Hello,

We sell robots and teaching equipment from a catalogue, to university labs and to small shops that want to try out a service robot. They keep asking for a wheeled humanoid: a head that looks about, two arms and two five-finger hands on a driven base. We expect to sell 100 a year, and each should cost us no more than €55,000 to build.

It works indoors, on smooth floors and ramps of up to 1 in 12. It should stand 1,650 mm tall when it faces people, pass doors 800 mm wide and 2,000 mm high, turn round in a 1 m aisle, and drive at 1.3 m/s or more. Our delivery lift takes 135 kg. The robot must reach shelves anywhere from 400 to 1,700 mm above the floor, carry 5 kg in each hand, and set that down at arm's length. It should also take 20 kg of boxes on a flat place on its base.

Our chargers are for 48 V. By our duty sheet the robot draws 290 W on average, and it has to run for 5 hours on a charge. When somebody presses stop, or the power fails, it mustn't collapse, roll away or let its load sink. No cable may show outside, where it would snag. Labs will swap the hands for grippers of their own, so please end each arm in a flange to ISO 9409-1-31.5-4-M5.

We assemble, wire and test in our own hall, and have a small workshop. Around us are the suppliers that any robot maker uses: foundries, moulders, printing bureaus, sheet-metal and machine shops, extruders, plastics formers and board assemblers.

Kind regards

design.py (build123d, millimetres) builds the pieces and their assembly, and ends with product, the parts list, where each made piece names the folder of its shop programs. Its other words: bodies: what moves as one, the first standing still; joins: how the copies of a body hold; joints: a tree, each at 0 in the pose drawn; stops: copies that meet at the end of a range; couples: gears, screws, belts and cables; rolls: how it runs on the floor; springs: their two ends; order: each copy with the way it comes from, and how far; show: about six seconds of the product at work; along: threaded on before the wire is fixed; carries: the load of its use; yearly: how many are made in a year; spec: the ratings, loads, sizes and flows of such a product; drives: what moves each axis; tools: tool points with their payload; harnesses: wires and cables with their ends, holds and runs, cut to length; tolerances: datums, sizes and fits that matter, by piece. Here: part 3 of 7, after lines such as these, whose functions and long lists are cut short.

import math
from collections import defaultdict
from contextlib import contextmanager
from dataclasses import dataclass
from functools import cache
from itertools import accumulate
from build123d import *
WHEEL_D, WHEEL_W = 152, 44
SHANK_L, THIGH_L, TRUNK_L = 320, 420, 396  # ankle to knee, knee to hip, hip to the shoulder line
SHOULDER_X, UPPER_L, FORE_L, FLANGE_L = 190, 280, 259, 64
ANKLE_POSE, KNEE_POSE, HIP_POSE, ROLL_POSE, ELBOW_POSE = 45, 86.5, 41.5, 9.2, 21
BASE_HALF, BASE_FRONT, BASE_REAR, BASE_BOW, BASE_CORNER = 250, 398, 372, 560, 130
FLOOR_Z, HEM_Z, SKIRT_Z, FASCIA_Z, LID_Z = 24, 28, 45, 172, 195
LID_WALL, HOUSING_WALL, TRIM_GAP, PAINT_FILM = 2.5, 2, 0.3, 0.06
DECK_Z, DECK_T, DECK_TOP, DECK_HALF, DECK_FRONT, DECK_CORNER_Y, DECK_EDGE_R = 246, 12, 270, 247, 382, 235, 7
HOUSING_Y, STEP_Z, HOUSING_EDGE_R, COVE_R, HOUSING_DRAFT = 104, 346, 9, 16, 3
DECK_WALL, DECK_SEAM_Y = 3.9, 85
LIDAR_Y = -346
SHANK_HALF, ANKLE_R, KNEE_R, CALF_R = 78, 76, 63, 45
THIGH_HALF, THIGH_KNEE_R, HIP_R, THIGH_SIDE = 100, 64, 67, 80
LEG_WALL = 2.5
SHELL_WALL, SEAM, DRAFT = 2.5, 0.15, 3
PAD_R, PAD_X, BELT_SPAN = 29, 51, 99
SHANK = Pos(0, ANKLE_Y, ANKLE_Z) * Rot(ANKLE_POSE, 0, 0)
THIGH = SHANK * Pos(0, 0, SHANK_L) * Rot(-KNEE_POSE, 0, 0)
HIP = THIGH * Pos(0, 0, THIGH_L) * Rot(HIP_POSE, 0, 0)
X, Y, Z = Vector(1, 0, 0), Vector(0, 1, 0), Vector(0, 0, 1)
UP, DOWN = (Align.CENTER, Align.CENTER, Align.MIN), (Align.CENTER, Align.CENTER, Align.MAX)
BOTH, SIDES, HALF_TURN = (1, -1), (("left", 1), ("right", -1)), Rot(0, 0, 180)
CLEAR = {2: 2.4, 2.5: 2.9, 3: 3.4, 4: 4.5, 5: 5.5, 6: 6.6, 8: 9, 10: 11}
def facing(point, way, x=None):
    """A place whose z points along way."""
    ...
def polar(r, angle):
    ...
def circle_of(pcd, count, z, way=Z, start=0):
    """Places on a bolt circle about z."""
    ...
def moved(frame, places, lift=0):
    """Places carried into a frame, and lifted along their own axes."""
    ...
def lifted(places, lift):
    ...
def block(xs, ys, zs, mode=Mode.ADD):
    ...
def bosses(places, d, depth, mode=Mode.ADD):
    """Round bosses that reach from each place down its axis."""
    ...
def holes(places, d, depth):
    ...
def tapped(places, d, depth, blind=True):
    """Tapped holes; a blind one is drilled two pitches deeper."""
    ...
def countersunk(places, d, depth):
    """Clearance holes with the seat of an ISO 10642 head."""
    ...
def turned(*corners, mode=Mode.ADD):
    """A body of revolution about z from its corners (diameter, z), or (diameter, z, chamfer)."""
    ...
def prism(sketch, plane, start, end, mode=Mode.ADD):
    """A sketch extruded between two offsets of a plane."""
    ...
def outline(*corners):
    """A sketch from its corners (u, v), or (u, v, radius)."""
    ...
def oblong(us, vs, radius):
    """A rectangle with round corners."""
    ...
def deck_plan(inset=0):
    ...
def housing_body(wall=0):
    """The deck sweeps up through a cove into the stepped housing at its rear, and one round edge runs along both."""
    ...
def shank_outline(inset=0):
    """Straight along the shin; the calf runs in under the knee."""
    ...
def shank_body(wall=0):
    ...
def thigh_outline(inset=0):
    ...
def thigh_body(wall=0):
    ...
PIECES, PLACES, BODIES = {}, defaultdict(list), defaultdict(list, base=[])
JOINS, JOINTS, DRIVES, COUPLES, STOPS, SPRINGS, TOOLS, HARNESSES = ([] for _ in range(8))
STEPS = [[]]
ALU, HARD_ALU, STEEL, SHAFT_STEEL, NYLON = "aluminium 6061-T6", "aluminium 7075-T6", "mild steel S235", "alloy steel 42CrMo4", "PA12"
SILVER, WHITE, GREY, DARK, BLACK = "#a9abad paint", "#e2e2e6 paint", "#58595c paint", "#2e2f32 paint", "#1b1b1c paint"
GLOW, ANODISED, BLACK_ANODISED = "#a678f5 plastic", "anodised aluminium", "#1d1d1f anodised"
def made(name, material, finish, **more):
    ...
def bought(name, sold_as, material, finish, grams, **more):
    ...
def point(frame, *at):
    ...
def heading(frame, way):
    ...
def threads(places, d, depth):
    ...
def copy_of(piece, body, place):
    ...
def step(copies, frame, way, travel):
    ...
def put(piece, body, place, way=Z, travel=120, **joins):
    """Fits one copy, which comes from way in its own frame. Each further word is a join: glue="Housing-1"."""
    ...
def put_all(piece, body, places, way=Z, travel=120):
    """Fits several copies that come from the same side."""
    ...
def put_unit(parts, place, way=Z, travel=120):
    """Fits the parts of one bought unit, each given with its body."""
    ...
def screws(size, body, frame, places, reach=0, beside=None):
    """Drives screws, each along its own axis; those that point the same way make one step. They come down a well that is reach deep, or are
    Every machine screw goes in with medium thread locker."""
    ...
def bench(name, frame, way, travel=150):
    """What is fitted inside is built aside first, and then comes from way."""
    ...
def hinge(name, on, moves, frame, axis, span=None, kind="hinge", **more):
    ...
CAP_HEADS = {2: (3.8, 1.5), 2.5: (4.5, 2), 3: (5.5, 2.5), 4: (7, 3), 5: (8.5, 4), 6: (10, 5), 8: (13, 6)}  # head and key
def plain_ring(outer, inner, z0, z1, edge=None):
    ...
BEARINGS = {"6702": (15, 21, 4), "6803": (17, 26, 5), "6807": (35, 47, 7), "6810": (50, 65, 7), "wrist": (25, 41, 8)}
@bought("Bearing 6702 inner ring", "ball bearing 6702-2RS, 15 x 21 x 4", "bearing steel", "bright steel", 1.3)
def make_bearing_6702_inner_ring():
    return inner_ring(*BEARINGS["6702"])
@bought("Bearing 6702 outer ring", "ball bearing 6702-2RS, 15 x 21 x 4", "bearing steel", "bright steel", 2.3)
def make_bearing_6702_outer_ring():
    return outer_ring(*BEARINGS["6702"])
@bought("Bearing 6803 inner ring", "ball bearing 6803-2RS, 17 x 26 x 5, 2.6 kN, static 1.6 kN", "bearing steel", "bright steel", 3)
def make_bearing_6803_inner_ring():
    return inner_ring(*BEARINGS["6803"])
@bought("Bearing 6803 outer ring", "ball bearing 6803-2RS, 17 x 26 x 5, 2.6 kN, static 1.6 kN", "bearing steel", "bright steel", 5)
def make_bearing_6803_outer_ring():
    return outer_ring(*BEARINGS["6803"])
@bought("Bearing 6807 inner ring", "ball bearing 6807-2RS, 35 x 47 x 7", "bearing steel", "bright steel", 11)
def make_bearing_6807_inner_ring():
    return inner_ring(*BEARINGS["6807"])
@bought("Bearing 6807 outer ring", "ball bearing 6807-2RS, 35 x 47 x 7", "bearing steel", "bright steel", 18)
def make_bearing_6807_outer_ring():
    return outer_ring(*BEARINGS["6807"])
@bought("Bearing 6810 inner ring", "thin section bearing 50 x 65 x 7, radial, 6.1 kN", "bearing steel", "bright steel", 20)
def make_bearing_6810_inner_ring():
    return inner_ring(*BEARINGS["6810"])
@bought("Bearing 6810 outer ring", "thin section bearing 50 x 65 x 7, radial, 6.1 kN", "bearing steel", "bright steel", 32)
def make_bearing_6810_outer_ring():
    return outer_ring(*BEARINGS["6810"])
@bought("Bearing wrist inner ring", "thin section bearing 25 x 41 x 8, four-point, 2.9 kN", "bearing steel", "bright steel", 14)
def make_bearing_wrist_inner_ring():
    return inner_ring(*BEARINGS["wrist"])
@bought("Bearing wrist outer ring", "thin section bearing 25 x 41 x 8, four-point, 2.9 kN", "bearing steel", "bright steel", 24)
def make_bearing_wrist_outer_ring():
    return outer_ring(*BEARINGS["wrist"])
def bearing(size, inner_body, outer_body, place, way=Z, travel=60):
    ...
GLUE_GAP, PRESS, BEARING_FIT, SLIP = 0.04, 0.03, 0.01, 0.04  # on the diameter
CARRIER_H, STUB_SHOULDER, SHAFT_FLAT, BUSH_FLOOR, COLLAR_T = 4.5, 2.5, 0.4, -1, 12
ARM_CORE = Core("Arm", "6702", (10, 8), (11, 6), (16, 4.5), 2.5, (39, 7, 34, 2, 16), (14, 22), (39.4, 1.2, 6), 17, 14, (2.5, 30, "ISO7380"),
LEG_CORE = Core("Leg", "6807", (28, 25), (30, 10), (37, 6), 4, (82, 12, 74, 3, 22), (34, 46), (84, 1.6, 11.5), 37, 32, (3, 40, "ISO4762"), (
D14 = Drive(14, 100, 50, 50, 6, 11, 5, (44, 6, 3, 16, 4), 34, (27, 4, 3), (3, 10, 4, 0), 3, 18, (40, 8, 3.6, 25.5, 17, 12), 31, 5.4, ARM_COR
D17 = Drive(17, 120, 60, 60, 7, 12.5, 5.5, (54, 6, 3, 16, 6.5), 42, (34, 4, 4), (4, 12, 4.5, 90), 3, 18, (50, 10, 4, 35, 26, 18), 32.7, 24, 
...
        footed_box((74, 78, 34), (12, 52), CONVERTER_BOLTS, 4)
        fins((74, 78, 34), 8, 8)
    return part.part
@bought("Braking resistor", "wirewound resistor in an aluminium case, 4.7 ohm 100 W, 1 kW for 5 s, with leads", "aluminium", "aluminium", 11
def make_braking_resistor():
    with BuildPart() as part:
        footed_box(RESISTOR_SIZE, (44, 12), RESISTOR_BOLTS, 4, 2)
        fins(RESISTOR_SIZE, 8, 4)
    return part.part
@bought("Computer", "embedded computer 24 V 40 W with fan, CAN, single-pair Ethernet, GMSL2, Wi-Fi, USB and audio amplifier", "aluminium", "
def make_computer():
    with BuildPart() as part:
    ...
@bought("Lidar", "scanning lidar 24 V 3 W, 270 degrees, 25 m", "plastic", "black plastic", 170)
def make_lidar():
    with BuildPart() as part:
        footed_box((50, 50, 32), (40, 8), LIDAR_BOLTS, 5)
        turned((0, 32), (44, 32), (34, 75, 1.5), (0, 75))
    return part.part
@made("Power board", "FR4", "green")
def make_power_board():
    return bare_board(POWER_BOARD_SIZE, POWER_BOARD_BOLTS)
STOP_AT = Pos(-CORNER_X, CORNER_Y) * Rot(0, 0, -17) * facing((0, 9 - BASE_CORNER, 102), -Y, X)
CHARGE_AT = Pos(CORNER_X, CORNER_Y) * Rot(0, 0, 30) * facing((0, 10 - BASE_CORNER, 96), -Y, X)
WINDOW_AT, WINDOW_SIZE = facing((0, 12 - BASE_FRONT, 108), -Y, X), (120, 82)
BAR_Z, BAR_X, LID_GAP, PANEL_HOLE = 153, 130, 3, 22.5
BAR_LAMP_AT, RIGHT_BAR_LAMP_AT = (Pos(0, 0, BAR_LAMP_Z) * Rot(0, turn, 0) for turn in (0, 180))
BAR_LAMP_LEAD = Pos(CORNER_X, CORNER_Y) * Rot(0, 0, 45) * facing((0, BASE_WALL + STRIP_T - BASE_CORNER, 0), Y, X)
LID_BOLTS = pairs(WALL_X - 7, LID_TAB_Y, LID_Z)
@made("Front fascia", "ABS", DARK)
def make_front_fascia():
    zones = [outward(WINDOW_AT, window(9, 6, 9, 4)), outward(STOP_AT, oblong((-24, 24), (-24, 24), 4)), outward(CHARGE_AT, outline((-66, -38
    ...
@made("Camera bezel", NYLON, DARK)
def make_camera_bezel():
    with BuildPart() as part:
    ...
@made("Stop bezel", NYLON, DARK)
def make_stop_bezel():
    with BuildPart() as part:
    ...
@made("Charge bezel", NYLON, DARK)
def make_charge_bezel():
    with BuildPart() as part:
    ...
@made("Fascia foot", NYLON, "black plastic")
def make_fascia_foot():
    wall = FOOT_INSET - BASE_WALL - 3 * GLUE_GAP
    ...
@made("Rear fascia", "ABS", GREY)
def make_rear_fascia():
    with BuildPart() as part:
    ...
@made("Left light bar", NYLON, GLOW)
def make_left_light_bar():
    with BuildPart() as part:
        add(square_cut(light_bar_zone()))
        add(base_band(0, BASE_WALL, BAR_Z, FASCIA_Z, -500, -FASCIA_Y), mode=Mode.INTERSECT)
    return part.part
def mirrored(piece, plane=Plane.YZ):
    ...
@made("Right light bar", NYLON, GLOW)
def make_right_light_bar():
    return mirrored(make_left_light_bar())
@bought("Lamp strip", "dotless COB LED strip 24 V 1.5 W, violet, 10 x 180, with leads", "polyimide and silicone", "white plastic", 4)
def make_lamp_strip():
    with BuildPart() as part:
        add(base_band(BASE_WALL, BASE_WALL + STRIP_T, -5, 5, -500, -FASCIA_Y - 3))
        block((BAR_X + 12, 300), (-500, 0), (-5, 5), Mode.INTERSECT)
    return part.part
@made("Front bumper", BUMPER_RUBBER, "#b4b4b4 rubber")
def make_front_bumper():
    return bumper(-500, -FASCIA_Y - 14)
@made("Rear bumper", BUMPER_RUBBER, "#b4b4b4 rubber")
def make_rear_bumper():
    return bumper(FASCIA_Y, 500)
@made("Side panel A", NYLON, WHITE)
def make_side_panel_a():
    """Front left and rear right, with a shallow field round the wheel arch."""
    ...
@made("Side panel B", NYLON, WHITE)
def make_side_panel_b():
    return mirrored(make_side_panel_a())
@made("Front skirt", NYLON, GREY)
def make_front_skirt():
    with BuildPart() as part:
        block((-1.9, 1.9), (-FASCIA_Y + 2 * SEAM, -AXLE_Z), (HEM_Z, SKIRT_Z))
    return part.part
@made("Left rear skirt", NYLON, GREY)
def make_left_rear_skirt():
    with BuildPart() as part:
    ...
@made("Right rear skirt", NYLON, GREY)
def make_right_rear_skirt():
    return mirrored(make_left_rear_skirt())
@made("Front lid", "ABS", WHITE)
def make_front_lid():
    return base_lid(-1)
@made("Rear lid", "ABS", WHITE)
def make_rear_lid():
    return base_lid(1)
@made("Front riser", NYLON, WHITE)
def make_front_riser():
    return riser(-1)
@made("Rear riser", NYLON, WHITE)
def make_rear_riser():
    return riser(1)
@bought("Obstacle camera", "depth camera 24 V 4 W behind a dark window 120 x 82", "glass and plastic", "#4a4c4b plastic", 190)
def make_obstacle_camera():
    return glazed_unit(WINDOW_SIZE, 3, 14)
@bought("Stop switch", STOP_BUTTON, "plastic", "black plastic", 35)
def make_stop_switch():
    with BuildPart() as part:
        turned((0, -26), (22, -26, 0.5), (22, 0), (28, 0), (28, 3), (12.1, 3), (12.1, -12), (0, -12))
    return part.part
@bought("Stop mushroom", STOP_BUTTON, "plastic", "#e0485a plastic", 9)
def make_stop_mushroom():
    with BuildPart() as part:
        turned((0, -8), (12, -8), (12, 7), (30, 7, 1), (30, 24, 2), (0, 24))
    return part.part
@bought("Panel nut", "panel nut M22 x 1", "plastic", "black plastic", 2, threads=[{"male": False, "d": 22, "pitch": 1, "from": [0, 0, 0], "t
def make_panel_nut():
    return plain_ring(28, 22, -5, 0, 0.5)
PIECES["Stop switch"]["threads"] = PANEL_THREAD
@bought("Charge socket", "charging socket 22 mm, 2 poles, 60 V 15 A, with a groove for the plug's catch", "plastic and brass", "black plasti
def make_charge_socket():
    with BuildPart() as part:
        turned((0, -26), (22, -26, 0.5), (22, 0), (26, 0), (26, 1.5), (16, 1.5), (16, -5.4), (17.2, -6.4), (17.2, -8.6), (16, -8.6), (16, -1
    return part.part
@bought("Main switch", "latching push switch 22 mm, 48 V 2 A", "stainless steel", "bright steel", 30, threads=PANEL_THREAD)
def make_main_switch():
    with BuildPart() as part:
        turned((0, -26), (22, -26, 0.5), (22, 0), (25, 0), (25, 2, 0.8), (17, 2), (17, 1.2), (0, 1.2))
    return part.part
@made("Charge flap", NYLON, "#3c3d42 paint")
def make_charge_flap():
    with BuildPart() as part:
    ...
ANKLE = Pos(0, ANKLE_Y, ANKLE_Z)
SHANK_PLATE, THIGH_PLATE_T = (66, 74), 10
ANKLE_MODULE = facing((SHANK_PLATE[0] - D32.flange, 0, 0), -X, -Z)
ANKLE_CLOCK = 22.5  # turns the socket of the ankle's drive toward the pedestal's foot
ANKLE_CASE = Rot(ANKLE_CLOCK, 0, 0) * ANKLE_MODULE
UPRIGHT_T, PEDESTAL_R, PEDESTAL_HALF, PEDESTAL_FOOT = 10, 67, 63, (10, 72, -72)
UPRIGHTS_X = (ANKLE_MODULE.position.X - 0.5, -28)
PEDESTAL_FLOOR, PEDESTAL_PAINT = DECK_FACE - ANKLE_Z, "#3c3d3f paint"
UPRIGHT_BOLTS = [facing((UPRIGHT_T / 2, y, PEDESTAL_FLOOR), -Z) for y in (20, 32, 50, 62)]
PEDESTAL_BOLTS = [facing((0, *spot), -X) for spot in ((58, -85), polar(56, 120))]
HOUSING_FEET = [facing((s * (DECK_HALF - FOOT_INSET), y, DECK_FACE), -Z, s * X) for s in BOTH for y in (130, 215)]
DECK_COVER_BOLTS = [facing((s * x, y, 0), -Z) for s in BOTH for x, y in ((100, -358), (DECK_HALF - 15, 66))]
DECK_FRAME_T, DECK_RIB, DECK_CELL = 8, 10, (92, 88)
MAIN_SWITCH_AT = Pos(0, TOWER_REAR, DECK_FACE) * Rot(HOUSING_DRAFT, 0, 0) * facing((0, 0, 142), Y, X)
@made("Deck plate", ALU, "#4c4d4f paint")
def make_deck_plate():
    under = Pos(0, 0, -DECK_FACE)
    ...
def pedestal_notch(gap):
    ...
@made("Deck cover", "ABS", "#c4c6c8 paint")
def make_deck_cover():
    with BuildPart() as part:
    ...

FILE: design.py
@made("Deck frame", "ABS", "black plastic")
def make_deck_frame():
    """The grid that carries the deck cover's skin and its inserts"""
    rear, (wide, long) = DECK_SEAM_Y - 1, DECK_CELL
    with BuildSketch() as cells:
        with Locations((0, rear - DECK_RIB / 2 - 2.5 * long)), GridLocations(wide, long, 5, 5):
            RectangleRounded(wide - DECK_RIB, long - DECK_RIB, 6)
        add(deck_plan(DECK_EDGE_R + DECK_RIB + 5), mode=Mode.INTERSECT)
        add(pedestal_notch(2 + DECK_RIB), mode=Mode.SUBTRACT)
    with BuildPart() as part:
        with BuildSketch():
            add(deck_plan(DECK_EDGE_R + 1))
            split(bisect_by=Plane.XZ.offset(-rear))
            add([cells.sketch, pedestal_notch(2)], mode=Mode.SUBTRACT)
        extrude(amount=DECK_FRAME_T)
        holes(DECK_COVER_BOLTS, 5, DECK_FRAME_T)
    return part.part


@made("Rear housing", "ABS", SILVER)
def make_rear_housing():
    with BuildPart() as part:
        add(housing_body())
        add(housing_body(HOUSING_WALL), mode=Mode.SUBTRACT)
        block((-300, 300), (-500, DECK_SEAM_Y + SEAM), (0, STEP_Z), Mode.SUBTRACT)
        holes([MAIN_SWITCH_AT], PANEL_HOLE, 5)
        holes([MAIN_SWITCH_AT * Pos(s * 60, 0) * place for s in BOTH for place in GridLocations(14, 14, 5, 4)], 8, 5)  # air outlet
    return part.part


@made("Housing foot", NYLON, "black plastic")
def make_housing_foot():
    wall, tall = FOOT_INSET - HOUSING_WALL - GLUE_GAP, 24
    with BuildPart() as part:
        prism(outline((-6, 0), (wall, 0), (wall - tall * math.tan(math.radians(HOUSING_DRAFT)), -tall), (4, -tall), (-6, -14)), Plane.XZ, -7, 7)
        holes([Pos()], 5, 10)
    return part.part


def make_insert():
    return plain_ring(5, 4, -6, 0)


def inserts(body, frame, places, cover):
    PIECES["Insert"] = {"bought": "INSERT M4x6"}
    JOINS.extend([name, cover, "press"] for name in put_all("Insert", body, moved(frame, places), Z, 10))


def pedestal_side(inset):
    """A barrel round the ankle's drive, on a short foot that the shank overhangs."""
    front, back, top = PEDESTAL_FOOT[0] + inset, PEDESTAL_FOOT[1] - inset, PEDESTAL_FOOT[2] - inset
    with BuildSketch() as side:
        Circle(PEDESTAL_R - inset)
        add(outline((front, PEDESTAL_FLOOR), (back, PEDESTAL_FLOOR), (back, top, 8 - inset), (56 - inset, top, 4 + inset), (56 - inset, 0), (front, 0)))
        fillet([v for v in side.vertices() if abs(math.hypot(v.X, v.Y) - PEDESTAL_R + inset) < 0.01 and v.Y < -1], 4 + inset)
    return side.sketch


def upright(bore):
    prism(pedestal_side(3), Plane.YZ, 0, UPRIGHT_T)
    holes([facing((UPRIGHT_T, 0, 0), X)], bore, UPRIGHT_T)
    tapped(UPRIGHT_BOLTS, 6, 15)


@made("Drive upright", HARD_ALU, BLACK_ANODISED)
def make_drive_upright():
    with BuildPart() as part:
        upright(D32.hub + 1)
        countersunk(moved(Pos(-UPRIGHTS_X[0], 0, 0) * ANKLE_CASE, mount_bolts(D32), UPRIGHT_T), 5, UPRIGHT_T)
    return part.part


@made("Steady upright", HARD_ALU, BLACK_ANODISED)
def make_steady_upright():
    with BuildPart() as part:
        upright(D32.body)
        tapped(PEDESTAL_BOLTS, 3, UPRIGHT_T, blind=False)
    return part.part


@made("Pedestal cover", "ABS", PEDESTAL_PAINT)
def make_pedestal_cover():
    with BuildPart() as part:
        prism(pedestal_side(0), Plane.YZ, -PEDESTAL_HALF, PEDESTAL_HALF)
        prism(pedestal_side(LEG_WALL), Plane.YZ, -PEDESTAL_HALF, PEDESTAL_HALF, Mode.SUBTRACT)
    return part.part


@made("Pedestal end", NYLON, PEDESTAL_PAINT)
def make_pedestal_end():
    with BuildPart() as part:
        prism(pedestal_side(LEG_WALL + GLUE_GAP), Plane.YZ, -PEDESTAL_HALF, 8 - PEDESTAL_HALF)
        prism(pedestal_side(LEG_WALL + 2), Plane.YZ, 2 - PEDESTAL_HALF, 0, Mode.SUBTRACT)
        holes([facing((-PEDESTAL_HALF, 0, 0), -X)], D32.body + 2, 3)
        cover_bosses(moved(Pos(UPRIGHTS_X[1], 0, 0), PEDESTAL_BOLTS), Solid.make_box(100, 300, 300, Plane((1 - PEDESTAL_HALF, -150, -150))))
    return part.part


NAMES = {}  # copies that the wiring refers to


def glue_feet(piece, places, cover):
    for place in places:
        inserts("base", Pos(), [place], put(piece, "base", place, -X, 20, glue=cover))


def panel_part(pieces, place, wall):
    """A unit that goes through a hole in a cover, and its nut behind."""
    copies = put_unit(pieces, place, Z, 40)
    put("Panel nut", "base", place * Pos(0, 0, -wall), -Z, 25)
    return copies


def fit_board(piece, body, place, bolts):
    put_all("Board spacer", body, moved(place, bolts, -SPACER_H), Z, 30)
    NAMES[piece] = put(piece, body, place, Z, 30)
    screws("ISO4762 M3x14", body, place, lifted(bolts, 1.6))


def fit_spigot(body, place):
    put("Spring spigot", body, place, Z, 20)
    screws("ISO4762 M6x12", body, place, [Pos(0, 0, SHEET_T)])


def fit_wheel(name, side):
    rocker, wheel = f"{name} rocker", f"{name} wheel"
    out = lambda x, y=0: facing((side * x, y, AXLE_Z), side * X, Y)
    pins = [out(WALL_X + SHEET_T, y) for y in (PIVOT_Y, GUIDE_Y)]
    spring = Pos(side * SPRING_X, SPRING_Y, SPRING_Z)
    put_all("Rocker washer", "base", pins)
    with bench(f"{name} wheel drive", Pos(), side * X, 260):
        arm = put("Rocker", rocker, Pos(side * (ROCKER_X + ROCKER_T / 2), 0, AXLE_Z))
        put("Weld tab", rocker, spring * Pos(0, 0, -SHEET_T), weld=arm)
        fit_spigot(rocker, spring)
        put("Rocker bush", rocker, out(ROCKER_X, PIVOT_Y), press=arm)
        case, shaft = put_unit([("Wheel drive case", rocker), ("Wheel drive shaft", wheel)], out(ROCKER_X), -Z)
        screws("ISO4762 M5x18", rocker, out(ROCKER_X), circle_of(70, 4, ROCKER_T, Z, 45))
    _, guide = put_all("Rocker pin", "base", pins)
    screws("ISO10642 M6x20", "base", Pos(), lifted(pins, PIN_L + 2.8))
    coil = put("Wheel spring", "base", spring)
    with bench(f"{name} spring bracket", Pos(), Z):
        seat = spring * Pos(0, 0, SPRING_L) * Rot(0, 0, 90 - 90 * side)
        put("Spring bracket", "base", seat)
        fit_spigot("base", seat * facing((0, 0, 0), -Z))
    screws("ISO4762 M5x35", "base", seat, BRACKET_BOLTS)
    hub = out(BASE_HALF - WHEEL_W)
    NAMES[wheel] = put("Drive wheel", wheel, hub)
    put("Wheel washer", wheel, hub * Pos(0, 0, 28))
    screws("ISO4762 M5x14", wheel, hub, [Pos(0, 0, 30)])
    for piece in ("Wheel disc", "Wheel cap"):
        put(piece, wheel, hub * Pos(0, 0, WHEEL_W - 2))
    screws("ISO7380 M3x8", wheel, hub, lifted(WHEEL_BOLTS + CAP_BOLTS, 2))
    hinge(rocker, "base", rocker, Pos(side * ROCKER_X, PIVOT_Y, AXLE_Z), X, ROCKER_SWING)
    hinge(wheel, rocker, wheel, Pos(side * ROCKER_X, 0, AXLE_Z), X)
    STOPS.extend({"joint": rocker, "at": end, "between": [arm, guide]} for end in ROCKER_SWING)
    SPRINGS.append({"copy": coil, "from": ["base", point(spring, 0, 0, SPRING_L)], "to": [rocker, point(spring, 0, 0, 0)]})
    DRIVES.append({"joint": wheel, "by": [case, shaft], "rated": 17, "peak": 30, "speed": 1130, "brake": True})


BRACKET_HALF, BRACKET_H = SPRING_X - WALL_X - SHEET_T, 20
BRACKET_BOLTS = [facing((BRACKET_HALF, y, BRACKET_H / 2), X) for y in (-11, 11)]


@made("Spring bracket", ALU, "aluminium")
def make_spring_bracket():
    with BuildPart() as part:
        Box(2 * BRACKET_HALF, 38, BRACKET_H, align=UP)
        tapped([facing((0, 0, 0), -Z)], 6, 8)
        holes(BRACKET_BOLTS, CLEAR[5], 2 * BRACKET_HALF)
    return part.part

def fit_base():
    floor = put("Chassis floor", "base", Pos(0, 0, FLOOR_Z))
    walls = [put("Chassis side wall", "base", Pos(x, 0, 0), weld=floor) for x in (WALL_X, -WALL_X - SHEET_T)]
    for s in BOTH:
        put("Chassis cross wall", "base", Pos(0, s * CROSS_Y, 0), travel=150, weld=[floor, *walls])
    for piece, (x, y) in (("Front castor bridge", FRONT_CASTOR), ("Rear castor bridge", REAR_CASTOR)):
        ribs = [put("Castor rib", "base", Pos(s * (x + 59), y, FLOOR_TOP), weld=floor) for s in (-1, 0, 1)]
        put(piece, "base", Pos(0, y, CASTOR_H), weld=ribs)
    for place in lifted(LID_BOLTS, WALL_TOP - LID_Z):
        put("Lid tab", "base", place, weld=walls[place.position.X < 0])
    for place in lifted(SKIRT_BOLTS + across_x(SKIRT_BOLTS), -SHEET_T / 2):
        put("Skirt tab", "base", Pos(place.position), weld=floor)
    for name, side in SIDES:
        for end, (x, y) in (("front", FRONT_CASTOR), ("rear", REAR_CASTOR)):
            swivel, roll, place = f"{name} {end} castor", f"{name} {end} castor wheels", Pos(side * x, y, 0)
            wheels = [copy_of("Castor wheel", roll, place * facing((s * 15, CASTOR_TRAIL, CASTOR_D / 2), X)) for s in BOTH]
            step([copy_of("Castor plate", "base", place), copy_of("Castor fork", swivel, place), *wheels], place, -Z, 80)
            screws("ISO4762 M6x12", "base", place, lifted(CASTOR_BOLTS, CASTOR_H + SHEET_T))
            hinge(swivel, "base", swivel, place * Pos(0, 0, CASTOR_H - 10), Z)
            hinge(roll, swivel, roll, place * Pos(0, CASTOR_TRAIL, CASTOR_D / 2), X)
            NAMES[roll] = wheels
        fit_wheel(name, side)
    put_all("Deck post", "base", lifted(DECK_POSTS, FLOOR_TOP))
    screws("ISO10642 M8x20", "base", Pos(0, 0, FLOOR_Z), [place * Rot(180, 0, 0) for place in DECK_POSTS])
    put_all("Lid post", "base", lifted(LID_BOLTS, WALL_TOP + SHEET_T - LID_Z))
    for place in lifted(LID_BOLTS, WALL_TOP - LID_Z):
        screws("ISO4762 M4x12", "base", Pos(), [place * Rot(180, 0, 0)], beside=(-math.copysign(30, place.position.X), 0, 0))
    for piece, place, bolts in FLOOR_UNITS:
        put(piece, "base", place, Z, 220)
        screws("ISO4762 M4x8", "base", place, lifted(bolts, 3))
    fit_board("Power board", "base", POWER_BOARD_AT, POWER_BOARD_BOLTS)

    with bench("deck", Pos(), Z):
        put("Deck plate", "base", Pos(0, 0, DECK_Z))
        with bench("ankle module", Pos(), Z):
            module("ankle", D32, ANKLE * ANKLE_CASE, "base", "shank", LEG_PEAK, 45, ANKLE_CLOCK - ANKLE_POSE, "Ankle rear cover", keyed=False)
            put("Drive upright", "base", ANKLE * Pos(UPRIGHTS_X[0], 0, 0), X)
            screws("ISO10642 M5x20", "base", ANKLE * ANKLE_CASE, lifted(mount_bolts(D32), UPRIGHT_T))
            put("Steady upright", "base", ANKLE * Pos(UPRIGHTS_X[1], 0, 0), -X)
        screws("ISO4762 M6x25", "base", ANKLE, [p for x in UPRIGHTS_X for p in moved(Pos(x, 0, 0), UPRIGHT_BOLTS, DECK_T)])
        put("Computer", "base", PLATFORM_COMPUTER_AT)
        screws("ISO4762 M4x10", "base", PLATFORM_COMPUTER_AT, lifted(COMPUTER_BOLTS, 3))
    screws("ISO10642 M8x25", "base", Pos(0, 0, DECK_FACE), DECK_POSTS)
    with bench("pedestal cover", Pos(), -X, 150):
        put("Pedestal end", "base", ANKLE, -X, glue=put("Pedestal cover", "base", ANKLE))
    screws("ISO4762 M3x8", "base", ANKLE * Pos(UPRIGHTS_X[1], 0, 0), lifted(PEDESTAL_BOLTS, COVER_FLOOR))
    with bench("rear housing", Pos(), Z):
        glue_feet("Housing foot", HOUSING_FEET, put("Rear housing", "base", Pos()))
        panel_part([("Main switch", "base")], MAIN_SWITCH_AT * Pos(0, 0, PAINT_FILM), HOUSING_WALL + PAINT_FILM)
    screws("ISO4762 M4x18", "base", Pos(), lifted(HOUSING_FEET, DECK_T))
    with bench("deck cover", Pos(), -Y, 220):
        frame = put("Deck frame", "base", Pos(0, 0, DECK_FACE))
        inserts("base", Pos(0, 0, DECK_FACE), DECK_COVER_BOLTS, frame)
        put("Deck cover", "base", Pos(), Z, 30, glue=frame)
    screws("ISO4762 M4x18", "base", Pos(0, 0, DECK_Z), DECK_COVER_BOLTS)

    # The deck stays on for service: the battery comes in over the front castors, and the lids slide on from the ends, the front one with the lidar.
    battery, lift = copy_of("Battery", "base", BATTERY_AT), CASTOR_H + SHEET_T + 15 - FLOOR_TOP
    STEPS[-1].append({"put": [battery], "path": [[0, 0, lift], [0, -BASE_FRONT, 0]]})
    screws("ISO4762 M5x8", "base", BATTERY_AT, lifted(BATTERY_BOLTS, 3), 60, (0, -BASE_FRONT, 0))
    with bench("front lid", Pos(), -Y, BASE_FRONT):
        put("Lidar", "base", LIDAR_AT)
        put_all("Lidar post", "base", moved(Pos(0, LIDAR_Y, CASTOR_H + SHEET_T), LIDAR_BOLTS), -Z)
        screws("ISO4762 M5x10", "base", LIDAR_AT, lifted(LIDAR_BOLTS, 3))
        put("Front riser", "base", Pos(), glue=put("Front lid", "base", Pos()))
    screws("ISO4762 M5x14", "base", Pos(0, LIDAR_Y, CASTOR_H) * Rot(180, 0, 0), LIDAR_BOLTS)
    with bench("rear lid", Pos(), Y, BASE_REAR):
        put("Rear riser", "base", Pos(), glue=put("Rear lid", "base", Pos()))
    for place in LID_BOLTS:
        screws("ISO7380 M4x8", "base", Pos(), [place], beside=(math.copysign(90, place.position.X), 0, 0))

    with bench("front fascia", Pos(), -Y, 200):
        fascia = put("Front fascia", "base", Pos())
        put("Front bumper", "base", Pos(), -Y, glue=fascia)
        bezels = [put(f"{piece} bezel", "base", Pos(), heading(place, -Z), 30, glue=fascia) for piece, place in (("Camera", WINDOW_AT), ("Stop", STOP_AT), ("Charge", CHARGE_AT))]
        glue_feet("Fascia foot", fascia_feet(-1), fascia)
        for piece, lamp in (("Left light bar", BAR_LAMP_AT), ("Right light bar", RIGHT_BAR_LAMP_AT)):
            NAMES[piece] = put("Lamp strip", "base", lamp, heading(BAR_LAMP_LEAD, Z), 20, glue=put(piece, "base", Pos(), glue=fascia))
        put("Obstacle camera", "base", WINDOW_AT, glue=bezels[0])
        switch, mushroom = panel_part([("Stop switch", "base"), ("Stop mushroom", "stop button")], STOP_AT, 3)
        socket, = panel_part([("Charge socket", "base")], CHARGE_AT, 6)
        put("Charge flap", "base", CHARGE_AT, snap=socket)
    hinge("stop button", "base", "stop button", STOP_AT, -Z, (0, 4), "slide", holds_by=[switch, mushroom])
    with bench("rear fascia", Pos(), Y, 200):
        fascia = put("Rear fascia", "base", Pos())
        put("Rear bumper", "base", Pos(), Y, glue=fascia)
        glue_feet("Fascia foot", fascia_feet(1), fascia)
    for (piece, other), side in zip((("Side panel A", "Side panel B"), ("Side panel B", "Side panel A")), BOTH):
        put("Front skirt", "base", Pos(side * (BASE_HALF - 1.9), 0, 0), side * X, glue=put(piece, "base", Pos(), side * X))
        put(other, "base", HALF_TURN, -side * X)
        put("Left rear skirt" if side > 0 else "Right rear skirt", "base", Pos(), side * X)
    feet = PANEL_FEET + across_x(PANEL_FEET)
    screws("TAPPING 4.2x16", "base", Pos(), lifted(feet + moved(HALF_TURN, feet), SHEET_T))
    screws("ISO4017 M4x12", "base", Pos(), lifted(fascia_feet(-1) + fascia_feet(1), SHEET_T))  # a spanner reaches these while the robot stands
    screws("ISO7380 M3x8", "base", Pos(), lifted(SKIRT_BOLTS + across_x(SKIRT_BOLTS), 2))


# ---- Leg: each link is two plates with cross ties under plastic covers. The left plates carry the drives
THIGH_PLATE = (SHANK_PLATE[0] + 0.5 + D32.flange, SHANK_PLATE[0] + 0.5 + D32.flange + THIGH_PLATE_T)
KNEE_MODULE = facing((SHANK_PLATE[0] + 0.5, 0, SHANK_L), -X, -Z)
HIP_MODULE = facing((SHANK_PLATE[0] + 0.5, 0, 0), -X, Z)
PLATE_INSET, TIE_T, TRUNK_SLOT, KNEE_STUB_BORE = 5.5, 12, 13, BEARINGS["6810"][0] + 2 + SLIP
SHANK_TIES, SHANK_TIE_Y, THIGH_TIES, THIGH_TIE_Y, THIGH_PLATE_END = (125, 215), (-42, 45), (150, 290), (-55, 0), 43
SHANK_SIDE, SHANK_WINDOW, SHANK_TIE_WINDOW, THIGH_WINDOW, THIGH_BACK = 64.5, 99, (-14, 30), 46, 222
THIGH_WINDOW_HALF, THIGH_WINDOW_R, THIGH_RIM = 77, 10, (11, 2)  # the rim round each side cover: width, height
COLLAR_HALF, COLLAR_END, POST_SLOT, COLLAR_WRAP = 68, -60, (31, -50), 46
POST_SIZE, POST_TOP, POST_RING_R, WAIST_SPIGOT = (44, 48), 110, 63, (28, 22)


def tie_bolts(x, ys, z=0):
    """In the ends of a cross tie."""
    return [facing((x, y, z), math.copysign(1, x) * X) for y in (ys[0] + 10, ys[1] - 16)]


def back_edge(r0, r1, length, x, stations):
    """Places on the rear edge of a leg plate."""
    lean = math.asin((r0 - r1) / length)
    return [facing((x, (r0 - PLATE_INSET - s * math.sin(lean)) / math.cos(lean), s), (0, math.cos(lean), math.sin(lean))) for s in stations]


SHANK_EDGE_BOLTS = back_edge(ANKLE_R, CALF_R, SHANK_L, sum(SHANK_PLATE) / 2 - 1, (50, 170, 245))
THIGH_EDGE_BOLTS = back_edge(THIGH_KNEE_R, HIP_R, THIGH_L, sum(THIGH_PLATE) / 2, (70, 220, 370))
SHANK_COVER_BOLTS = [facing((x, SHANK_TIE_Y[1], 0), Y) for x in (-35, 35)]
SHANK_COVER_SEATS = [p for z in SHANK_TIES for p in moved(Pos(0, 0, z), SHANK_COVER_BOLTS)]
THIGH_BACK_BOLTS = [facing((x, THIGH_TIE_Y[1], 0), Y) for x in (-30, 30)]
THIGH_FRONT_BOLTS = [facing((x, THIGH_TIE_Y[0], 0), Y) for x in (-45, 45)]
THIGH_FRONT_SEATS = [p for z in THIGH_TIES for p in moved(Pos(0, 0, z), THIGH_FRONT_BOLTS)]
IDLER_LIP_D, IDLER_LIP_T = 62, 2  # in the thigh plate: it keeps the knee's and the hip's idler bearing on its stub


def leg_plate(shape, xs, ties, tie_y, edge_bolts, windows):
    """The left (xs over nought) or right plate of a leg link, without its joints."""
    side, thick = math.copysign(1, xs[1]), abs(xs[1] - xs[0])
    with BuildSketch() as plan:
        add(shape(PLATE_INSET))
        for span in windows:
            add(oblong((-28, 28), span, 14), mode=Mode.SUBTRACT)
    prism(plan.sketch, Plane.YZ, min(xs), max(xs))
    countersunk([p for z in ties for p in tie_bolts(xs[1], tie_y, z)], 6, thick)
    tapped(edge_bolts if side > 0 else across_x(edge_bolts), 3, 8)


def leg_output(xs, z):
    """Where the module stands whose flange lies against a drive plate."""
    return facing((xs[0] - D32.flange, 0, z), -X, Z)


def driven_end(xs, z, slot_to):
    """Pilot bore, bolt circle and dowel holes for a leg module's flange, and the slot in which the trunk cable turns."""
    thick, output = xs[1] - xs[0], leg_output(xs, z)
    holes([facing((xs[1], 0, z), X)], D32.pilot, thick)
    prism(oblong((-TRUNK_SLOT / 2, TRUNK_SLOT / 2), (z, slot_to), 5), Plane.YZ, *xs, Mode.SUBTRACT)
    countersunk(moved(output, output_bolts(D32, thick)), 6, thick)
    holes(moved(output, output_dowels(D32, thick)), D32.dowel_hole, thick)


def idler_end(xs, z, lip=0):
    """The drive's crossed roller bearing locates the joint; the idler's outer ring floats in this bore."""
    mouth, thick = [facing((-xs[0], 0, z), X)], xs[1] - xs[0]
    holes(mouth, BEARINGS["6810"][1], thick - lip)
    if lip:
        holes(mouth, IDLER_LIP_D, thick)


def right(xs):
    return -xs[0], -xs[1]


@made("Shank drive plate", HARD_ALU, ANODISED)
def make_shank_drive_plate():
    thick = SHANK_PLATE[1] - SHANK_PLATE[0]
    with BuildPart() as part:
        leg_plate(shank_outline, SHANK_PLATE, SHANK_TIES, SHANK_TIE_Y, SHANK_EDGE_BOLTS, [(145, 195)])
        driven_end(SHANK_PLATE, 0, 105)
        holes([facing((SHANK_PLATE[1], 0, SHANK_L), X)], D32.hub + 1, thick)
        countersunk(moved(KNEE_MODULE, mount_bolts(D32), thick), 5, thick)
    return part.part


@made("Shank idler plate", HARD_ALU, ANODISED)
def make_shank_idler_plate():
    groove = plain_ring(D32.lid_pcd + 13, D32.lid_pcd - 13, -1.5, 0)  # clears the heads of the ankle lid's screws
    with BuildPart() as part:
        leg_plate(shank_outline, right(SHANK_PLATE), SHANK_TIES, SHANK_TIE_Y, SHANK_EDGE_BOLTS, [(55, 105), (145, 195)])
        idler_end(SHANK_PLATE, 0)
        add(facing((-SHANK_PLATE[0], 0, 0), X) * groove, mode=Mode.SUBTRACT)
        holes([facing((-SHANK_PLATE[0], 0, SHANK_L), X)], KNEE_STUB_BORE, 10)
    return part.part


def crop_thigh_plate():
    block((-100, 100), (-100, 100), (-THIGH_PLATE_END, THIGH_L + THIGH_PLATE_END), Mode.INTERSECT)  # its round ends are cropped to the mill's travel


@made("Thigh drive plate", HARD_ALU, ANODISED)
def make_thigh_drive_plate():
    with BuildPart() as part:
        leg_plate(thigh_outline, THIGH_PLATE, THIGH_TIES, THIGH_TIE_Y, THIGH_EDGE_BOLTS, [])
        driven_end(THIGH_PLATE, 0, 245)
        driven_end(THIGH_PLATE, THIGH_L, 315)
        crop_thigh_plate()
    return part.part


@made("Thigh idler plate", HARD_ALU, ANODISED)
def make_thigh_idler_plate():
    with BuildPart() as part:
        leg_plate(thigh_outline, right(THIGH_PLATE), THIGH_TIES, THIGH_TIE_Y, THIGH_EDGE_BOLTS, [(55, 130), (170, 270), (310, 365)])
        for z in (0, THIGH_L):
            idler_end(THIGH_PLATE, z, IDLER_LIP_T)
        crop_thigh_plate()
    return part.part


def cross_tie(half, ys, window):
    with BuildSketch() as plan:
        add(outline((-half, ys[0]), (half, ys[0]), (half, ys[1]), (-half, ys[1])))
        add(oblong((24 - half, half - 24), window, 8), mode=Mode.SUBTRACT)
    prism(plan.sketch, Plane.XY, -TIE_T / 2, TIE_T / 2)
    tapped(tie_bolts(half, ys) + tie_bolts(-half, ys), 6, 14)


@made("Shank tie", ALU, ANODISED)
def make_shank_tie():
    with BuildPart() as part:
        cross_tie(SHANK_PLATE[0], SHANK_TIE_Y, SHANK_TIE_WINDOW)
        tapped(SHANK_COVER_BOLTS, 3, 7)
    return part.part


@made("Thigh tie", ALU, ANODISED)
def make_thigh_tie():
    with BuildPart() as part:
        cross_tie(THIGH_PLATE[0], THIGH_TIE_Y, (-36, -12))
        tapped(THIGH_BACK_BOLTS, 3, 7)
        holes(lifted(THIGH_FRONT_BOLTS, -THIGH_TIE_Y[0]), CLEAR[4], -THIGH_TIE_Y[0])
    return part.part


@made("Ankle rear cover", HARD_ALU, BLACK_ANODISED)
def make_ankle_rear_cover():
    return rear_cover(D32, "6810", ANKLE_MODULE.position.X - D32.length + SHANK_PLATE[0])


@made("Knee rear cover", HARD_ALU, BLACK_ANODISED)
def make_knee_rear_cover():
    """At the knee and the hip."""
    return rear_cover(D32, "6810", KNEE_MODULE.position.X - D32.length + THIGH_PLATE[0])


def leg_skin(body, x0, x1):
    add(body())
    add(body(LEG_WALL), mode=Mode.SUBTRACT)
    block((x0, x1), (-100, 100), (-100, 600), Mode.INTERSECT)


def side_cover(body, rim, bolts, knee_hole=None):
    with BuildPart() as part:
        leg_skin(body, rim, 200)
        bosses(lifted(bolts, PLATE_INSET - 1), 8, PLATE_INSET - 1)
        countersunk(lifted(bolts, PLATE_INSET), 3, PLATE_INSET)
        if knee_hole:
            holes([facing((SHANK_HALF, 0, SHANK_L), X)], knee_hole, LEG_WALL)
    return part.part


@made("Shank left cover", NYLON, SILVER)
def make_shank_left_cover():
    return side_cover(shank_body, SHANK_SIDE, SHANK_EDGE_BOLTS, D32.hub + 2)


@made("Shank right cover", NYLON, SILVER)
def make_shank_right_cover():
    return mirrored(make_shank_left_cover())


@made("Shank wrap cover", "ABS", SILVER)
def make_shank_wrap_cover():
    with BuildPart() as part:
        leg_skin(shank_body, 2 * SEAM - SHANK_SIDE, SHANK_SIDE - 2 * SEAM)
        block((-100, 100), (-100, 0), (-100, SHANK_WINDOW), Mode.SUBTRACT)
        block((-100, 100), (0, 100), (-100, 8), Mode.SUBTRACT)
        holes(lifted(SHANK_COVER_SEATS, 40), 6.5, 40)
    return part.part


def cover_rail(body, seats, way):
    """Glued inside a bent cover; it lies on both cross ties."""
    (x, y, low), high = seats[0].position, seats[-1].position.Z
    block((x - 6, x + 6), (y, y + 40 * way), (low - 8, high + 8))
    add(body(LEG_WALL), mode=Mode.INTERSECT)


@made("Shank cover rail", NYLON, "black plastic")
def make_shank_cover_rail():
    seats = SHANK_COVER_SEATS[::2]
    with BuildPart() as part:
        cover_rail(shank_body, seats, 1)
        holes(lifted(seats, 40), CLEAR[3], 40)
        holes(lifted(seats, 40), 6.5, 40 - COVER_FLOOR)
    return part.part


@made("Thigh cover rail", NYLON, "black plastic")
def make_thigh_cover_rail():
    with BuildPart() as part:
        cover_rail(thigh_body, THIGH_FRONT_SEATS[::2], -1)
        holes(THIGH_FRONT_SEATS, 5, 10)
    return part.part


@made("Thigh left cover", NYLON, SILVER)
def make_thigh_left_cover():
    width, height = THIGH_RIM
    with BuildPart() as rim:
        prism(thigh_outline(-height), Plane.YZ, THIGH_SIDE, THIGH_SIDE + width)
        chamfer(rim.edges().group_by(Axis.X)[-1], height + 0.6)
        fillet(rim.edges().group_by(Axis.X)[0], height / 2)
        prism(thigh_outline(LEG_WALL / 2), Plane.YZ, 0, THIGH_HALF, Mode.SUBTRACT)
        holes(lifted(THIGH_EDGE_BOLTS, 10), 7.5, 10)
    with BuildPart() as part:
        add([side_cover(thigh_body, THIGH_SIDE, THIGH_EDGE_BOLTS), rim.part])
    return part.part


@made("Thigh right cover", NYLON, SILVER)
def make_thigh_right_cover():
    return mirrored(make_thigh_left_cover())


def thigh_front_zone():
    """Seen from the side: the front of the thigh, and on round the hip."""
    y, z = polar(150, 90 - COLLAR_WRAP)
    return outline((-150, 0), (0, 0), (0, THIGH_L), (y, THIGH_L + z), (-150, THIGH_L + z))


@made("Thigh front cover", "ABS", SILVER)
def make_thigh_front_cover():
    half = THIGH_SIDE - 2 * SEAM
    with BuildPart() as part:
        leg_skin(thigh_body, -half, half)
        prism(thigh_front_zone(), Plane.YZ, -100, 100, Mode.INTERSECT)
        block((-100, 100), (-100, 100), (0, THIGH_WINDOW - THIGH_WINDOW_R), Mode.SUBTRACT)
        prism(oblong((-THIGH_WINDOW_HALF, THIGH_WINDOW_HALF), (0, THIGH_WINDOW), THIGH_WINDOW_R), Plane.XZ, -100, 100, Mode.SUBTRACT)
        prism(oblong((-COLLAR_HALF, COLLAR_HALF), (THIGH_L + COLLAR_END, 600), 16), Plane.XZ, -100, 100, Mode.SUBTRACT)
    return part.part


@made("Hip collar", NYLON, "#8d7cc8 paint")
def make_hip_collar():
    with BuildPart() as part:
        leg_skin(thigh_body, -COLLAR_HALF - 1, COLLAR_HALF + 1)
        prism(thigh_front_zone(), Plane.YZ, -100, 100, Mode.INTERSECT)
        prism(oblong((0.05 - COLLAR_HALF, COLLAR_HALF - 0.05), (THIGH_L + COLLAR_END + 0.05, 600), 16), Plane.XZ, -100, 100, Mode.INTERSECT)
        prism(oblong((-POST_SLOT[0], POST_SLOT[0]), (THIGH_L + POST_SLOT[1], 600), 14), Plane.XZ, -100, 100, Mode.SUBTRACT)
    return part.part


@made("Thigh back cover", NYLON, SILVER)
def make_thigh_back_cover():
    """Open toward the knee, where the shank folds into the thigh"""
    with BuildPart() as part:
        leg_skin(thigh_body, 2 * SEAM - THIGH_SIDE, THIGH_SIDE - 2 * SEAM)
        prism(Pos(2 * SEAM, 0) * thigh_front_zone(), Plane.YZ, -100, 100, Mode.SUBTRACT)
        block((-100, 100), (-100, 100), (-100, THIGH_BACK), Mode.SUBTRACT)
        cover_bosses(moved(Pos(0, 0, THIGH_TIES[1]), THIGH_BACK_BOLTS), thigh_body(LEG_WALL / 2), 70)
        for inset, reach in ((LEG_WALL / 2, THIGH_SIDE - 1), (LEG_WALL + 0.3, THIGH_SIDE + 5)):  # tongues that lie on the plates' edges, under the side covers
            with BuildSketch(mode=Mode.PRIVATE) as tongue:
                add(thigh_outline(inset))
                add(thigh_outline(PLATE_INSET), mode=Mode.SUBTRACT)
                add(outline((0, THIGH_L - 36), (100, THIGH_L - 36), (100, THIGH_L - 6), (0, THIGH_L - 6)), mode=Mode.INTERSECT)
            for s in BOTH:
                prism(tongue.sketch, Plane.YZ, *sorted((s * (THIGH_SIDE - 12), s * reach)))
    return part.part


POST_GRIP = HIP_MODULE.position.X - RIM_END[32] + POST_SIZE[0] / 2
POST_BOLTS = moved(HIP_MODULE, RIM_BOLTS, POST_GRIP)
WAIST_BOLTS = [facing((0, s * POST_SIZE[1] / 2, POST_TOP - 11), s * Y) for s in BOTH] + [facing((s * POST_SIZE[0] / 2, 0, POST_TOP - 11), s * X) for s in BOTH]


@made("Waist post", HARD_ALU, BLACK_ANODISED)
def make_waist_post():
    """A closed ring, bolted to the shoulder of the hip module's housing."""
    w, d = (v / 2 for v in POST_SIZE)
    with BuildPart() as part:
        with BuildSketch(Plane.YZ) as side:
            Circle(POST_RING_R)
            Rectangle(2 * d, POST_RING_R + 1, align=(Align.CENTER, Align.MIN))
            fillet(side.vertices().filter_by_position(Axis.Y, 1, POST_RING_R), 3)
            Circle(D32.body / 2, mode=Mode.SUBTRACT)
            add(key_notch(D32, -90), mode=Mode.SUBTRACT)
        extrude(amount=w, both=True)
        prism(oblong((-w, w), (-d, d), 14), Plane.XY, POST_RING_R + 1, POST_TOP)
        holes([facing((w, 0, 0), X)], RIM_D[32] + 0.6, 2 * w - POST_GRIP)
        holes([Pos(0, 0, POST_TOP)], WAIST_SPIGOT[0], WAIST_SPIGOT[1] + 1)
        holes([Pos(0, 0, POST_TOP)], 18, POST_TOP - 52)
        prism(oblong((-7, 7), (52, 66), 6.5), Plane.YZ, -w, 0, Mode.SUBTRACT)  # the trunk cable's way in
        holes(POST_BOLTS, CLEAR[5], POST_GRIP)
        countersunk(WAIST_BOLTS, 6, 11)
    return part.part


WAIST_HUB_T, WAIST_HUB_RIM = 21, (76, 8)  # the hub's height; diameter and thickness of the rim under its bearing
WAIST_BEARING, WAIST_BEARING_SINK = (55, 120, 15), 5.4  # crossed roller ring RU85
WAIST_INNER_BOLTS, WAIST_OUTER_BOLTS = circle_of(65, 8, 0, -Z, 22.5), circle_of(105, 8, 0, -Z, 22.5)


@made("Waist hub", SHAFT_STEEL, "blackened steel")
def make_waist_hub():
    (d, length), (rim, thick), seat = WAIST_SPIGOT, WAIST_HUB_RIM, WAIST_BEARING[0] - SLIP
    with BuildPart() as part:
        turned((12, -length), (d - SLIP, -length, 0.8), (d - SLIP, 0), (rim, 0, 0.4), (rim, thick, 0.4), (seat, thick), (seat, WAIST_HUB_T, 0.4),
               (D20.pilot, WAIST_HUB_T, 0.3), (D20.pilot, WAIST_HUB_T - 2), (12, WAIST_HUB_T - 2))
        countersunk(circle_of(D20.output[0], 4, 0, -Z, 45), 5, WAIST_HUB_T)
        holes(circle_of(D20.output[0], 2, 0, -Z, D20.dowels[3]), D20.dowel_hole, WAIST_HUB_T)
        holes(WAIST_INNER_BOLTS, CLEAR[5], thick)
        tapped([facing((*polar(d / 2, a), -11), (*polar(1, a), 0)) for a in range(0, 360, 90)], 6, 9.5, blind=False)
    return part.part


WAIST_RING = "crossed roller bearing 55 x 120 x 15 with bolt holes (RU85), sealed, 20 kN, static moment 1,200 N m"


@bought("Waist bearing inner ring", WAIST_RING, "bearing steel", "bright steel", 350, threads=threads(WAIST_INNER_BOLTS, 5, WAIST_BEARING[2]))
def make_waist_bearing_inner_ring():
    bore, _, width = WAIST_BEARING
    with BuildPart() as part:
        turned((bore, 0, 0.6), (82, 0), (82, width / 2 - 3), (76, width / 2), (82, width / 2 + 3), (82, width), (bore, width, 0.6))
        holes(WAIST_INNER_BOLTS, 5, width)
    return part.part


@bought("Waist bearing outer ring", WAIST_RING, "bearing steel", "bright steel", 620)
def make_waist_bearing_outer_ring():
    """With its rollers and seals."""
    _, outside, width = WAIST_BEARING
    with BuildPart() as part:
        turned((82.4, 0), (outside, 0, 0.6), (outside, width, 0.6), (82.4, width), (82.4, width / 2 + 3.18), (76.04, width / 2), (82.4, width / 2 - 3.18))
        holes(WAIST_OUTER_BOLTS, CLEAR[5], width)
        holes(WAIST_OUTER_BOLTS, 9.5, WAIST_BEARING_SINK)
    return part.part


def fit_idler(size, stub_body, body, place, stub):
    """An idler bearing, pressed on its stub up to the shoulder."""
    inner, _ = bearing(size, stub_body, body, place, Z, 20)
    JOINS.append([inner, f"{stub}-{len(PLACES[stub])}", "press"])

def fit_leg():
    """The three ranges can't all be used at once: from 355 N m at the ankle the base tips, so the controller keeps the centre of mass over the castors."""
    hinge("ankle", "base", "shank", SHANK, X, (-ANKLE_POSE, 80 - ANKLE_POSE))
    hinge("knee", "shank", "thigh", THIGH, -X, (-KNEE_POSE, 145 - KNEE_POSE))
    hinge("hip", "thigh", "pelvis", HIP, X, (-20 - HIP_POSE, 110 - HIP_POSE))
    thick = SHANK_PLATE[1] - SHANK_PLATE[0]
    ties = lambda x, ys, stations: [p for z in stations for p in tie_bolts(x, ys, z)]

    put("Shank drive plate", "shank", SHANK, X, 30)
    screws("ISO10642 M6x30", "shank", SHANK * ANKLE_MODULE, output_bolts(D32, thick))
    put_all("Shank tie", "shank", [SHANK * Pos(0, 0, z) for z in SHANK_TIES], -X, 150)
    screws("ISO10642 M6x20", "shank", SHANK, ties(SHANK_PLATE[1], SHANK_TIE_Y, SHANK_TIES))
    with bench("knee module", SHANK, -X):
        module("knee", D32, SHANK * KNEE_MODULE, "shank", "thigh", LEG_PEAK, 60, KNEE_POSE, "Knee rear cover", keyed=False)
    screws("ISO10642 M5x16", "shank", SHANK * KNEE_MODULE, lifted(mount_bolts(D32), thick))
    with bench("shank wrap cover", SHANK, -X, 170):
        cover = put("Shank wrap cover", "shank", SHANK)
        for seat in SHANK_COVER_BOLTS:
            put("Shank cover rail", "shank", SHANK * Pos(seat.position - SHANK_COVER_BOLTS[0].position), X, glue=cover)
    fit_idler("6810", "base", "shank", SHANK * facing((-SHANK_PLATE[0], 0, 0), -X), "Ankle rear cover")
    put("Shank idler plate", "shank", SHANK, -X, 60)
    screws("ISO10642 M6x20", "shank", SHANK, ties(-SHANK_PLATE[1], SHANK_TIE_Y, SHANK_TIES))
    screws("ISO4762 M3x8", "shank", SHANK, lifted(SHANK_COVER_SEATS, COVER_FLOOR))
    put("Shank left cover", "shank", SHANK, X, 40)
    put("Shank right cover", "shank", SHANK, -X, 40)
    screws("ISO10642 M3x12", "shank", SHANK, lifted(SHANK_EDGE_BOLTS + across_x(SHANK_EDGE_BOLTS), PLATE_INSET))

    idler = facing((-THIGH_PLATE[0], 0, 0), -X)
    fit_idler("6810", "shank", "thigh", THIGH * idler, "Knee rear cover")
    put("Thigh drive plate", "thigh", THIGH, X, 30)
    screws("ISO10642 M6x30", "thigh", THIGH * HIP_MODULE, output_bolts(D32, THIGH_PLATE_T))
    put_all("Thigh tie", "thigh", [THIGH * Pos(0, 0, z) for z in THIGH_TIES], -X, 180)
    screws("ISO10642 M6x20", "thigh", THIGH, ties(THIGH_PLATE[1], THIGH_TIE_Y, THIGH_TIES))
    with bench("hip module", HIP, -X):
        module("hip", D32, HIP * HIP_MODULE, "pelvis", "thigh", 350, 60, HIP_POSE, "Knee rear cover")
        put("Waist post", "pelvis", HIP, -X)
        screws("ISO4762 M5x35", "pelvis", HIP, POST_BOLTS)
        fit_idler("6810", "pelvis", "thigh", HIP * idler, "Knee rear cover")
    screws("ISO10642 M6x30", "thigh", THIGH * Pos(0, 0, THIGH_L) * HIP_MODULE, output_bolts(D32, THIGH_PLATE_T))
    put("Thigh idler plate", "thigh", THIGH, -X, 60)
    screws("ISO10642 M6x20", "thigh", THIGH, ties(-THIGH_PLATE[1], THIGH_TIE_Y, THIGH_TIES))
    with bench("thigh front cover", HIP, Z):
        cover = put("Thigh front cover", "thigh", THIGH)
        for k, seat in enumerate(THIGH_FRONT_BOLTS):
            inserts("thigh", THIGH, THIGH_FRONT_SEATS[k::2], put("Thigh cover rail", "thigh", THIGH * Pos(seat.position - THIGH_FRONT_BOLTS[0].position), Y, 30, glue=cover))
        put("Hip collar", "thigh", THIGH, glue=cover)
    screws("ISO4762 M4x60", "thigh", THIGH, lifted(THIGH_FRONT_SEATS, -THIGH_TIE_Y[0]))
    put("Thigh back cover", "thigh", THIGH, Y)
    screws("ISO4762 M3x8", "thigh", THIGH * Pos(0, 0, THIGH_TIES[1]), lifted(THIGH_BACK_BOLTS, COVER_FLOOR))
    put("Thigh left cover", "thigh", THIGH, X, 40)
    put("Thigh right cover", "thigh", THIGH, -X, 40)
    screws("ISO10642 M3x12", "thigh", THIGH, lifted(THIGH_EDGE_BOLTS + across_x(THIGH_EDGE_BOLTS), PLATE_INSET))


# ---- Arm
CLAMP_WALL, SLIT, CHEEK_T, CABLE_SLOT = 3, 3, 5, 7
SHOULDER_REACH, WRIST_REACH = 48, 42  # from an output flange to the next axis
UPPER_TWIST_Z = -111
ROLL_SPAN, ELBOW_SPAN = ((d.flange + d.length + STUB_SHOULDER) / 2 for d in (D20, D17))  # half the width between two cheeks
WRIST_DRIVE_Z = BELT_SPAN - FORE_L
FORE_TWIST_Z = WRIST_DRIVE_Z + WRIST_REACH + D14.flange
UPPER_COLLAR_Z, FORE_COLLAR_Z, FORE_COLLAR_HALF = UPPER_TWIST_Z + D17.collar, FORE_TWIST_Z + D14.collar, 29.5
ELBOW_REACH = UPPER_L + UPPER_TWIST_Z - D17.flange
PITCH_MODULE = facing((-SHOULDER_REACH - D20.flange, 0, 0), -X, -Z)  # each in the frame of the link that carries it; x is the side of its bus plug
ROLL_MODULE = facing((0, D20.flange - ROLL_SPAN, 0), Y, -X)
UPPER_TWIST_MODULE = facing((0, 0, UPPER_TWIST_Z), Z, -Y)
ELBOW_MODULE = facing((ELBOW_SPAN - D17.flange, 0, 0), -X, Z)
FORE_TWIST_MODULE = facing((0, 0, FORE_TWIST_Z), Z, X)
CROSS_MODULE, CROSS_TURN = facing((D14.collar, 0, 0), -X, Z), 90  # in the small yoke of forearm and neck; its output stands turned
SHOULDER_YOKE = facing((0, 0, 0), -X, -Y)
SHOULDER_BAND_W, SHOULDER_BAND_R, SHOULDER_EAR_ANGLE, SHOULDER_EAR_T, SHOULDER_SLIT = 21, 35.5, 48, 5, 4.5
SHOULDER_BAND = [ROLL_SPAN - D20.flange - RIM_END[20] - w for w in (SHOULDER_BAND_W, 0)]  # it takes the roll module's whole motor housing
SHOULDER_CLAMPS = [Pos(sum(SHOULDER_BAND) / 2 + x, 0, 0) * Rot(-SHOULDER_EAR_ANGLE, 0, 0) * facing((0, SHOULDER_SLIT / 2 + SHOULDER_EAR_T, 37), Y) for x in (-6, 6)]
EAR_ANGLE, EAR_T, FOOT_Z, FOOT_END, PLATE_X = 40, 6, -30, -34, (21, 31)
EAR_CLAMP = Rot(-EAR_ANGLE, 0, 0) * facing((0, SLIT / 2 + EAR_T, D14.body / 2 + 3.6), Y)
YOKE_FLANGES = {"shoulder": (22, 26, 7), "elbow": (21, 20, 6), "small": (20, 15, 6)}  # half length, half width, thickness
SHOULDER_WELL = (9, 76)  # diameter and depth: two of the flange's screws go in through the band
SHOULDER_WELLS = [p for p in moved(Pos(0, 0, SHOULDER_REACH + D20.flange), output_bolts(D20, YOKE_FLANGES["shoulder"][2] + SHOULDER_WELL[1])) if p.position.X < 0]
BARREL_BOLTS = [facing((x, s * YOKE_FLANGES["shoulder"][1], SHOULDER_REACH - 4.3), s * Y) for s in BOTH for x in (-6, 6)]
UPPER_COVER_BOLTS = [facing((s * COLLAR_T / 2, -9, z), s * X) for s in BOTH for z in (55, 100)]
FORE_COVER_BOLTS = [facing((s * YOKE_FLANGES["small"][0], y, WRIST_REACH - 3), s * X) for y in (-8, 8) for s in BOTH]
FOOT_BOLTS = [facing((PLATE_X[0], y, FOOT_Z), X) for y in (-10, 10)]
FOOT_END_BOLTS = [facing((0, y, FOOT_END), -Z) for y in (-12, 12)]


def key_notch(d, angle):
    """For the dowel in a module's side."""
    key, length, sunk_by = d.core.key
    with BuildSketch() as notch:
        with PolarLocations(d.body / 2, 1, angle):
            SlotOverall(2 * (length - sunk_by) + key + 0.2, key + 0.05)
    return notch.sketch


def clamp_bore(d, slit_angle, reach, key_angle=None, slit=SLIT):
    """What is cut from a clamp: the module's bore, the slit, and the notch for the module's dowel."""
    with BuildSketch() as cut:
        Circle(d.body / 2)
        with PolarLocations(reach / 2, 1, slit_angle):
            Rectangle(reach, slit)
        if key_angle is not None:
            add(key_notch(d, key_angle))
    return cut.sketch


def ear(angle, face, r, tip):
    """The lug on a clamp's band, through which the slit runs at angle."""
    corners = [(Rot(0, 0, -angle) * Pos(u, v)).position for u, v in ((face, r - 4), (face, tip), (-16, tip), (-16, r - 10))]
    return outline(*[(c.X, c.Y) for c in corners])


def clamp_holes(place, screw, grip, depth, blind=True, slit=SLIT):
    """A screw's way through one jaw and the slit, and its thread in the other jaw."""
    holes(lifted([place], 8), CAP_HEADS[screw][0] + 0.5, 8)
    holes([place], CLEAR[screw], grip + slit)
    tapped(lifted([place], -grip - slit), screw, depth, blind)


def yoke_output(d, reach):
    """Where the module stands that carries a yoke."""
    return Pos(0, 0, reach + d.flange) * Rot(0, 0, -90 * (d is not D14))


def yoke_flange(d, reach, flange):
    """What stands on the output of the module before."""
    (long, wide, thick), output = flange, yoke_output(d, reach)
    block((-long, long), (-wide, wide), (reach - thick, reach))
    holes([Pos(0, 0, reach)], d.pilot, thick + 3.2)
    holes(moved(output, output_bolts(d, thick)), CLEAR[d.output[2]], thick)
    holes(moved(output, output_dowels(d, 6)), d.dowel_hole, 6)


def yoke(d, reach, flange, window, eared):
    """Clamps a module that lies along x."""
    (_, wide, thick), r = flange, d.body / 2 + CLAMP_WALL
    with BuildSketch() as side:
        Circle(r)
        with Locations((0, -d.body / 2 - 1)):
            Circle(4.5)
        Rectangle(2 * wide, reach, align=(Align.CENTER, Align.MIN))
        if eared:
            add(ear(EAR_ANGLE, SLIT / 2 + EAR_T, r, r + 4.4))
        fillet([v for v in side.vertices() if v.Y < reach - 1 and (abs(math.hypot(v.X, v.Y) - r) < 0.01 or abs(v.X - wide) < 0.01) and not (eared and v.X > wide + 1)], 3.2)
        add(clamp_bore(d, 90 - EAR_ANGLE * eared, r + (7 if eared else 16), -90), mode=Mode.SUBTRACT)
        add(oblong((-window[0], window[0]), (window[1], reach - thick), 3.2), mode=Mode.SUBTRACT)
    prism(side.sketch, Plane.YZ, -COLLAR_T / 2, COLLAR_T / 2)
    yoke_flange(d, reach, flange)
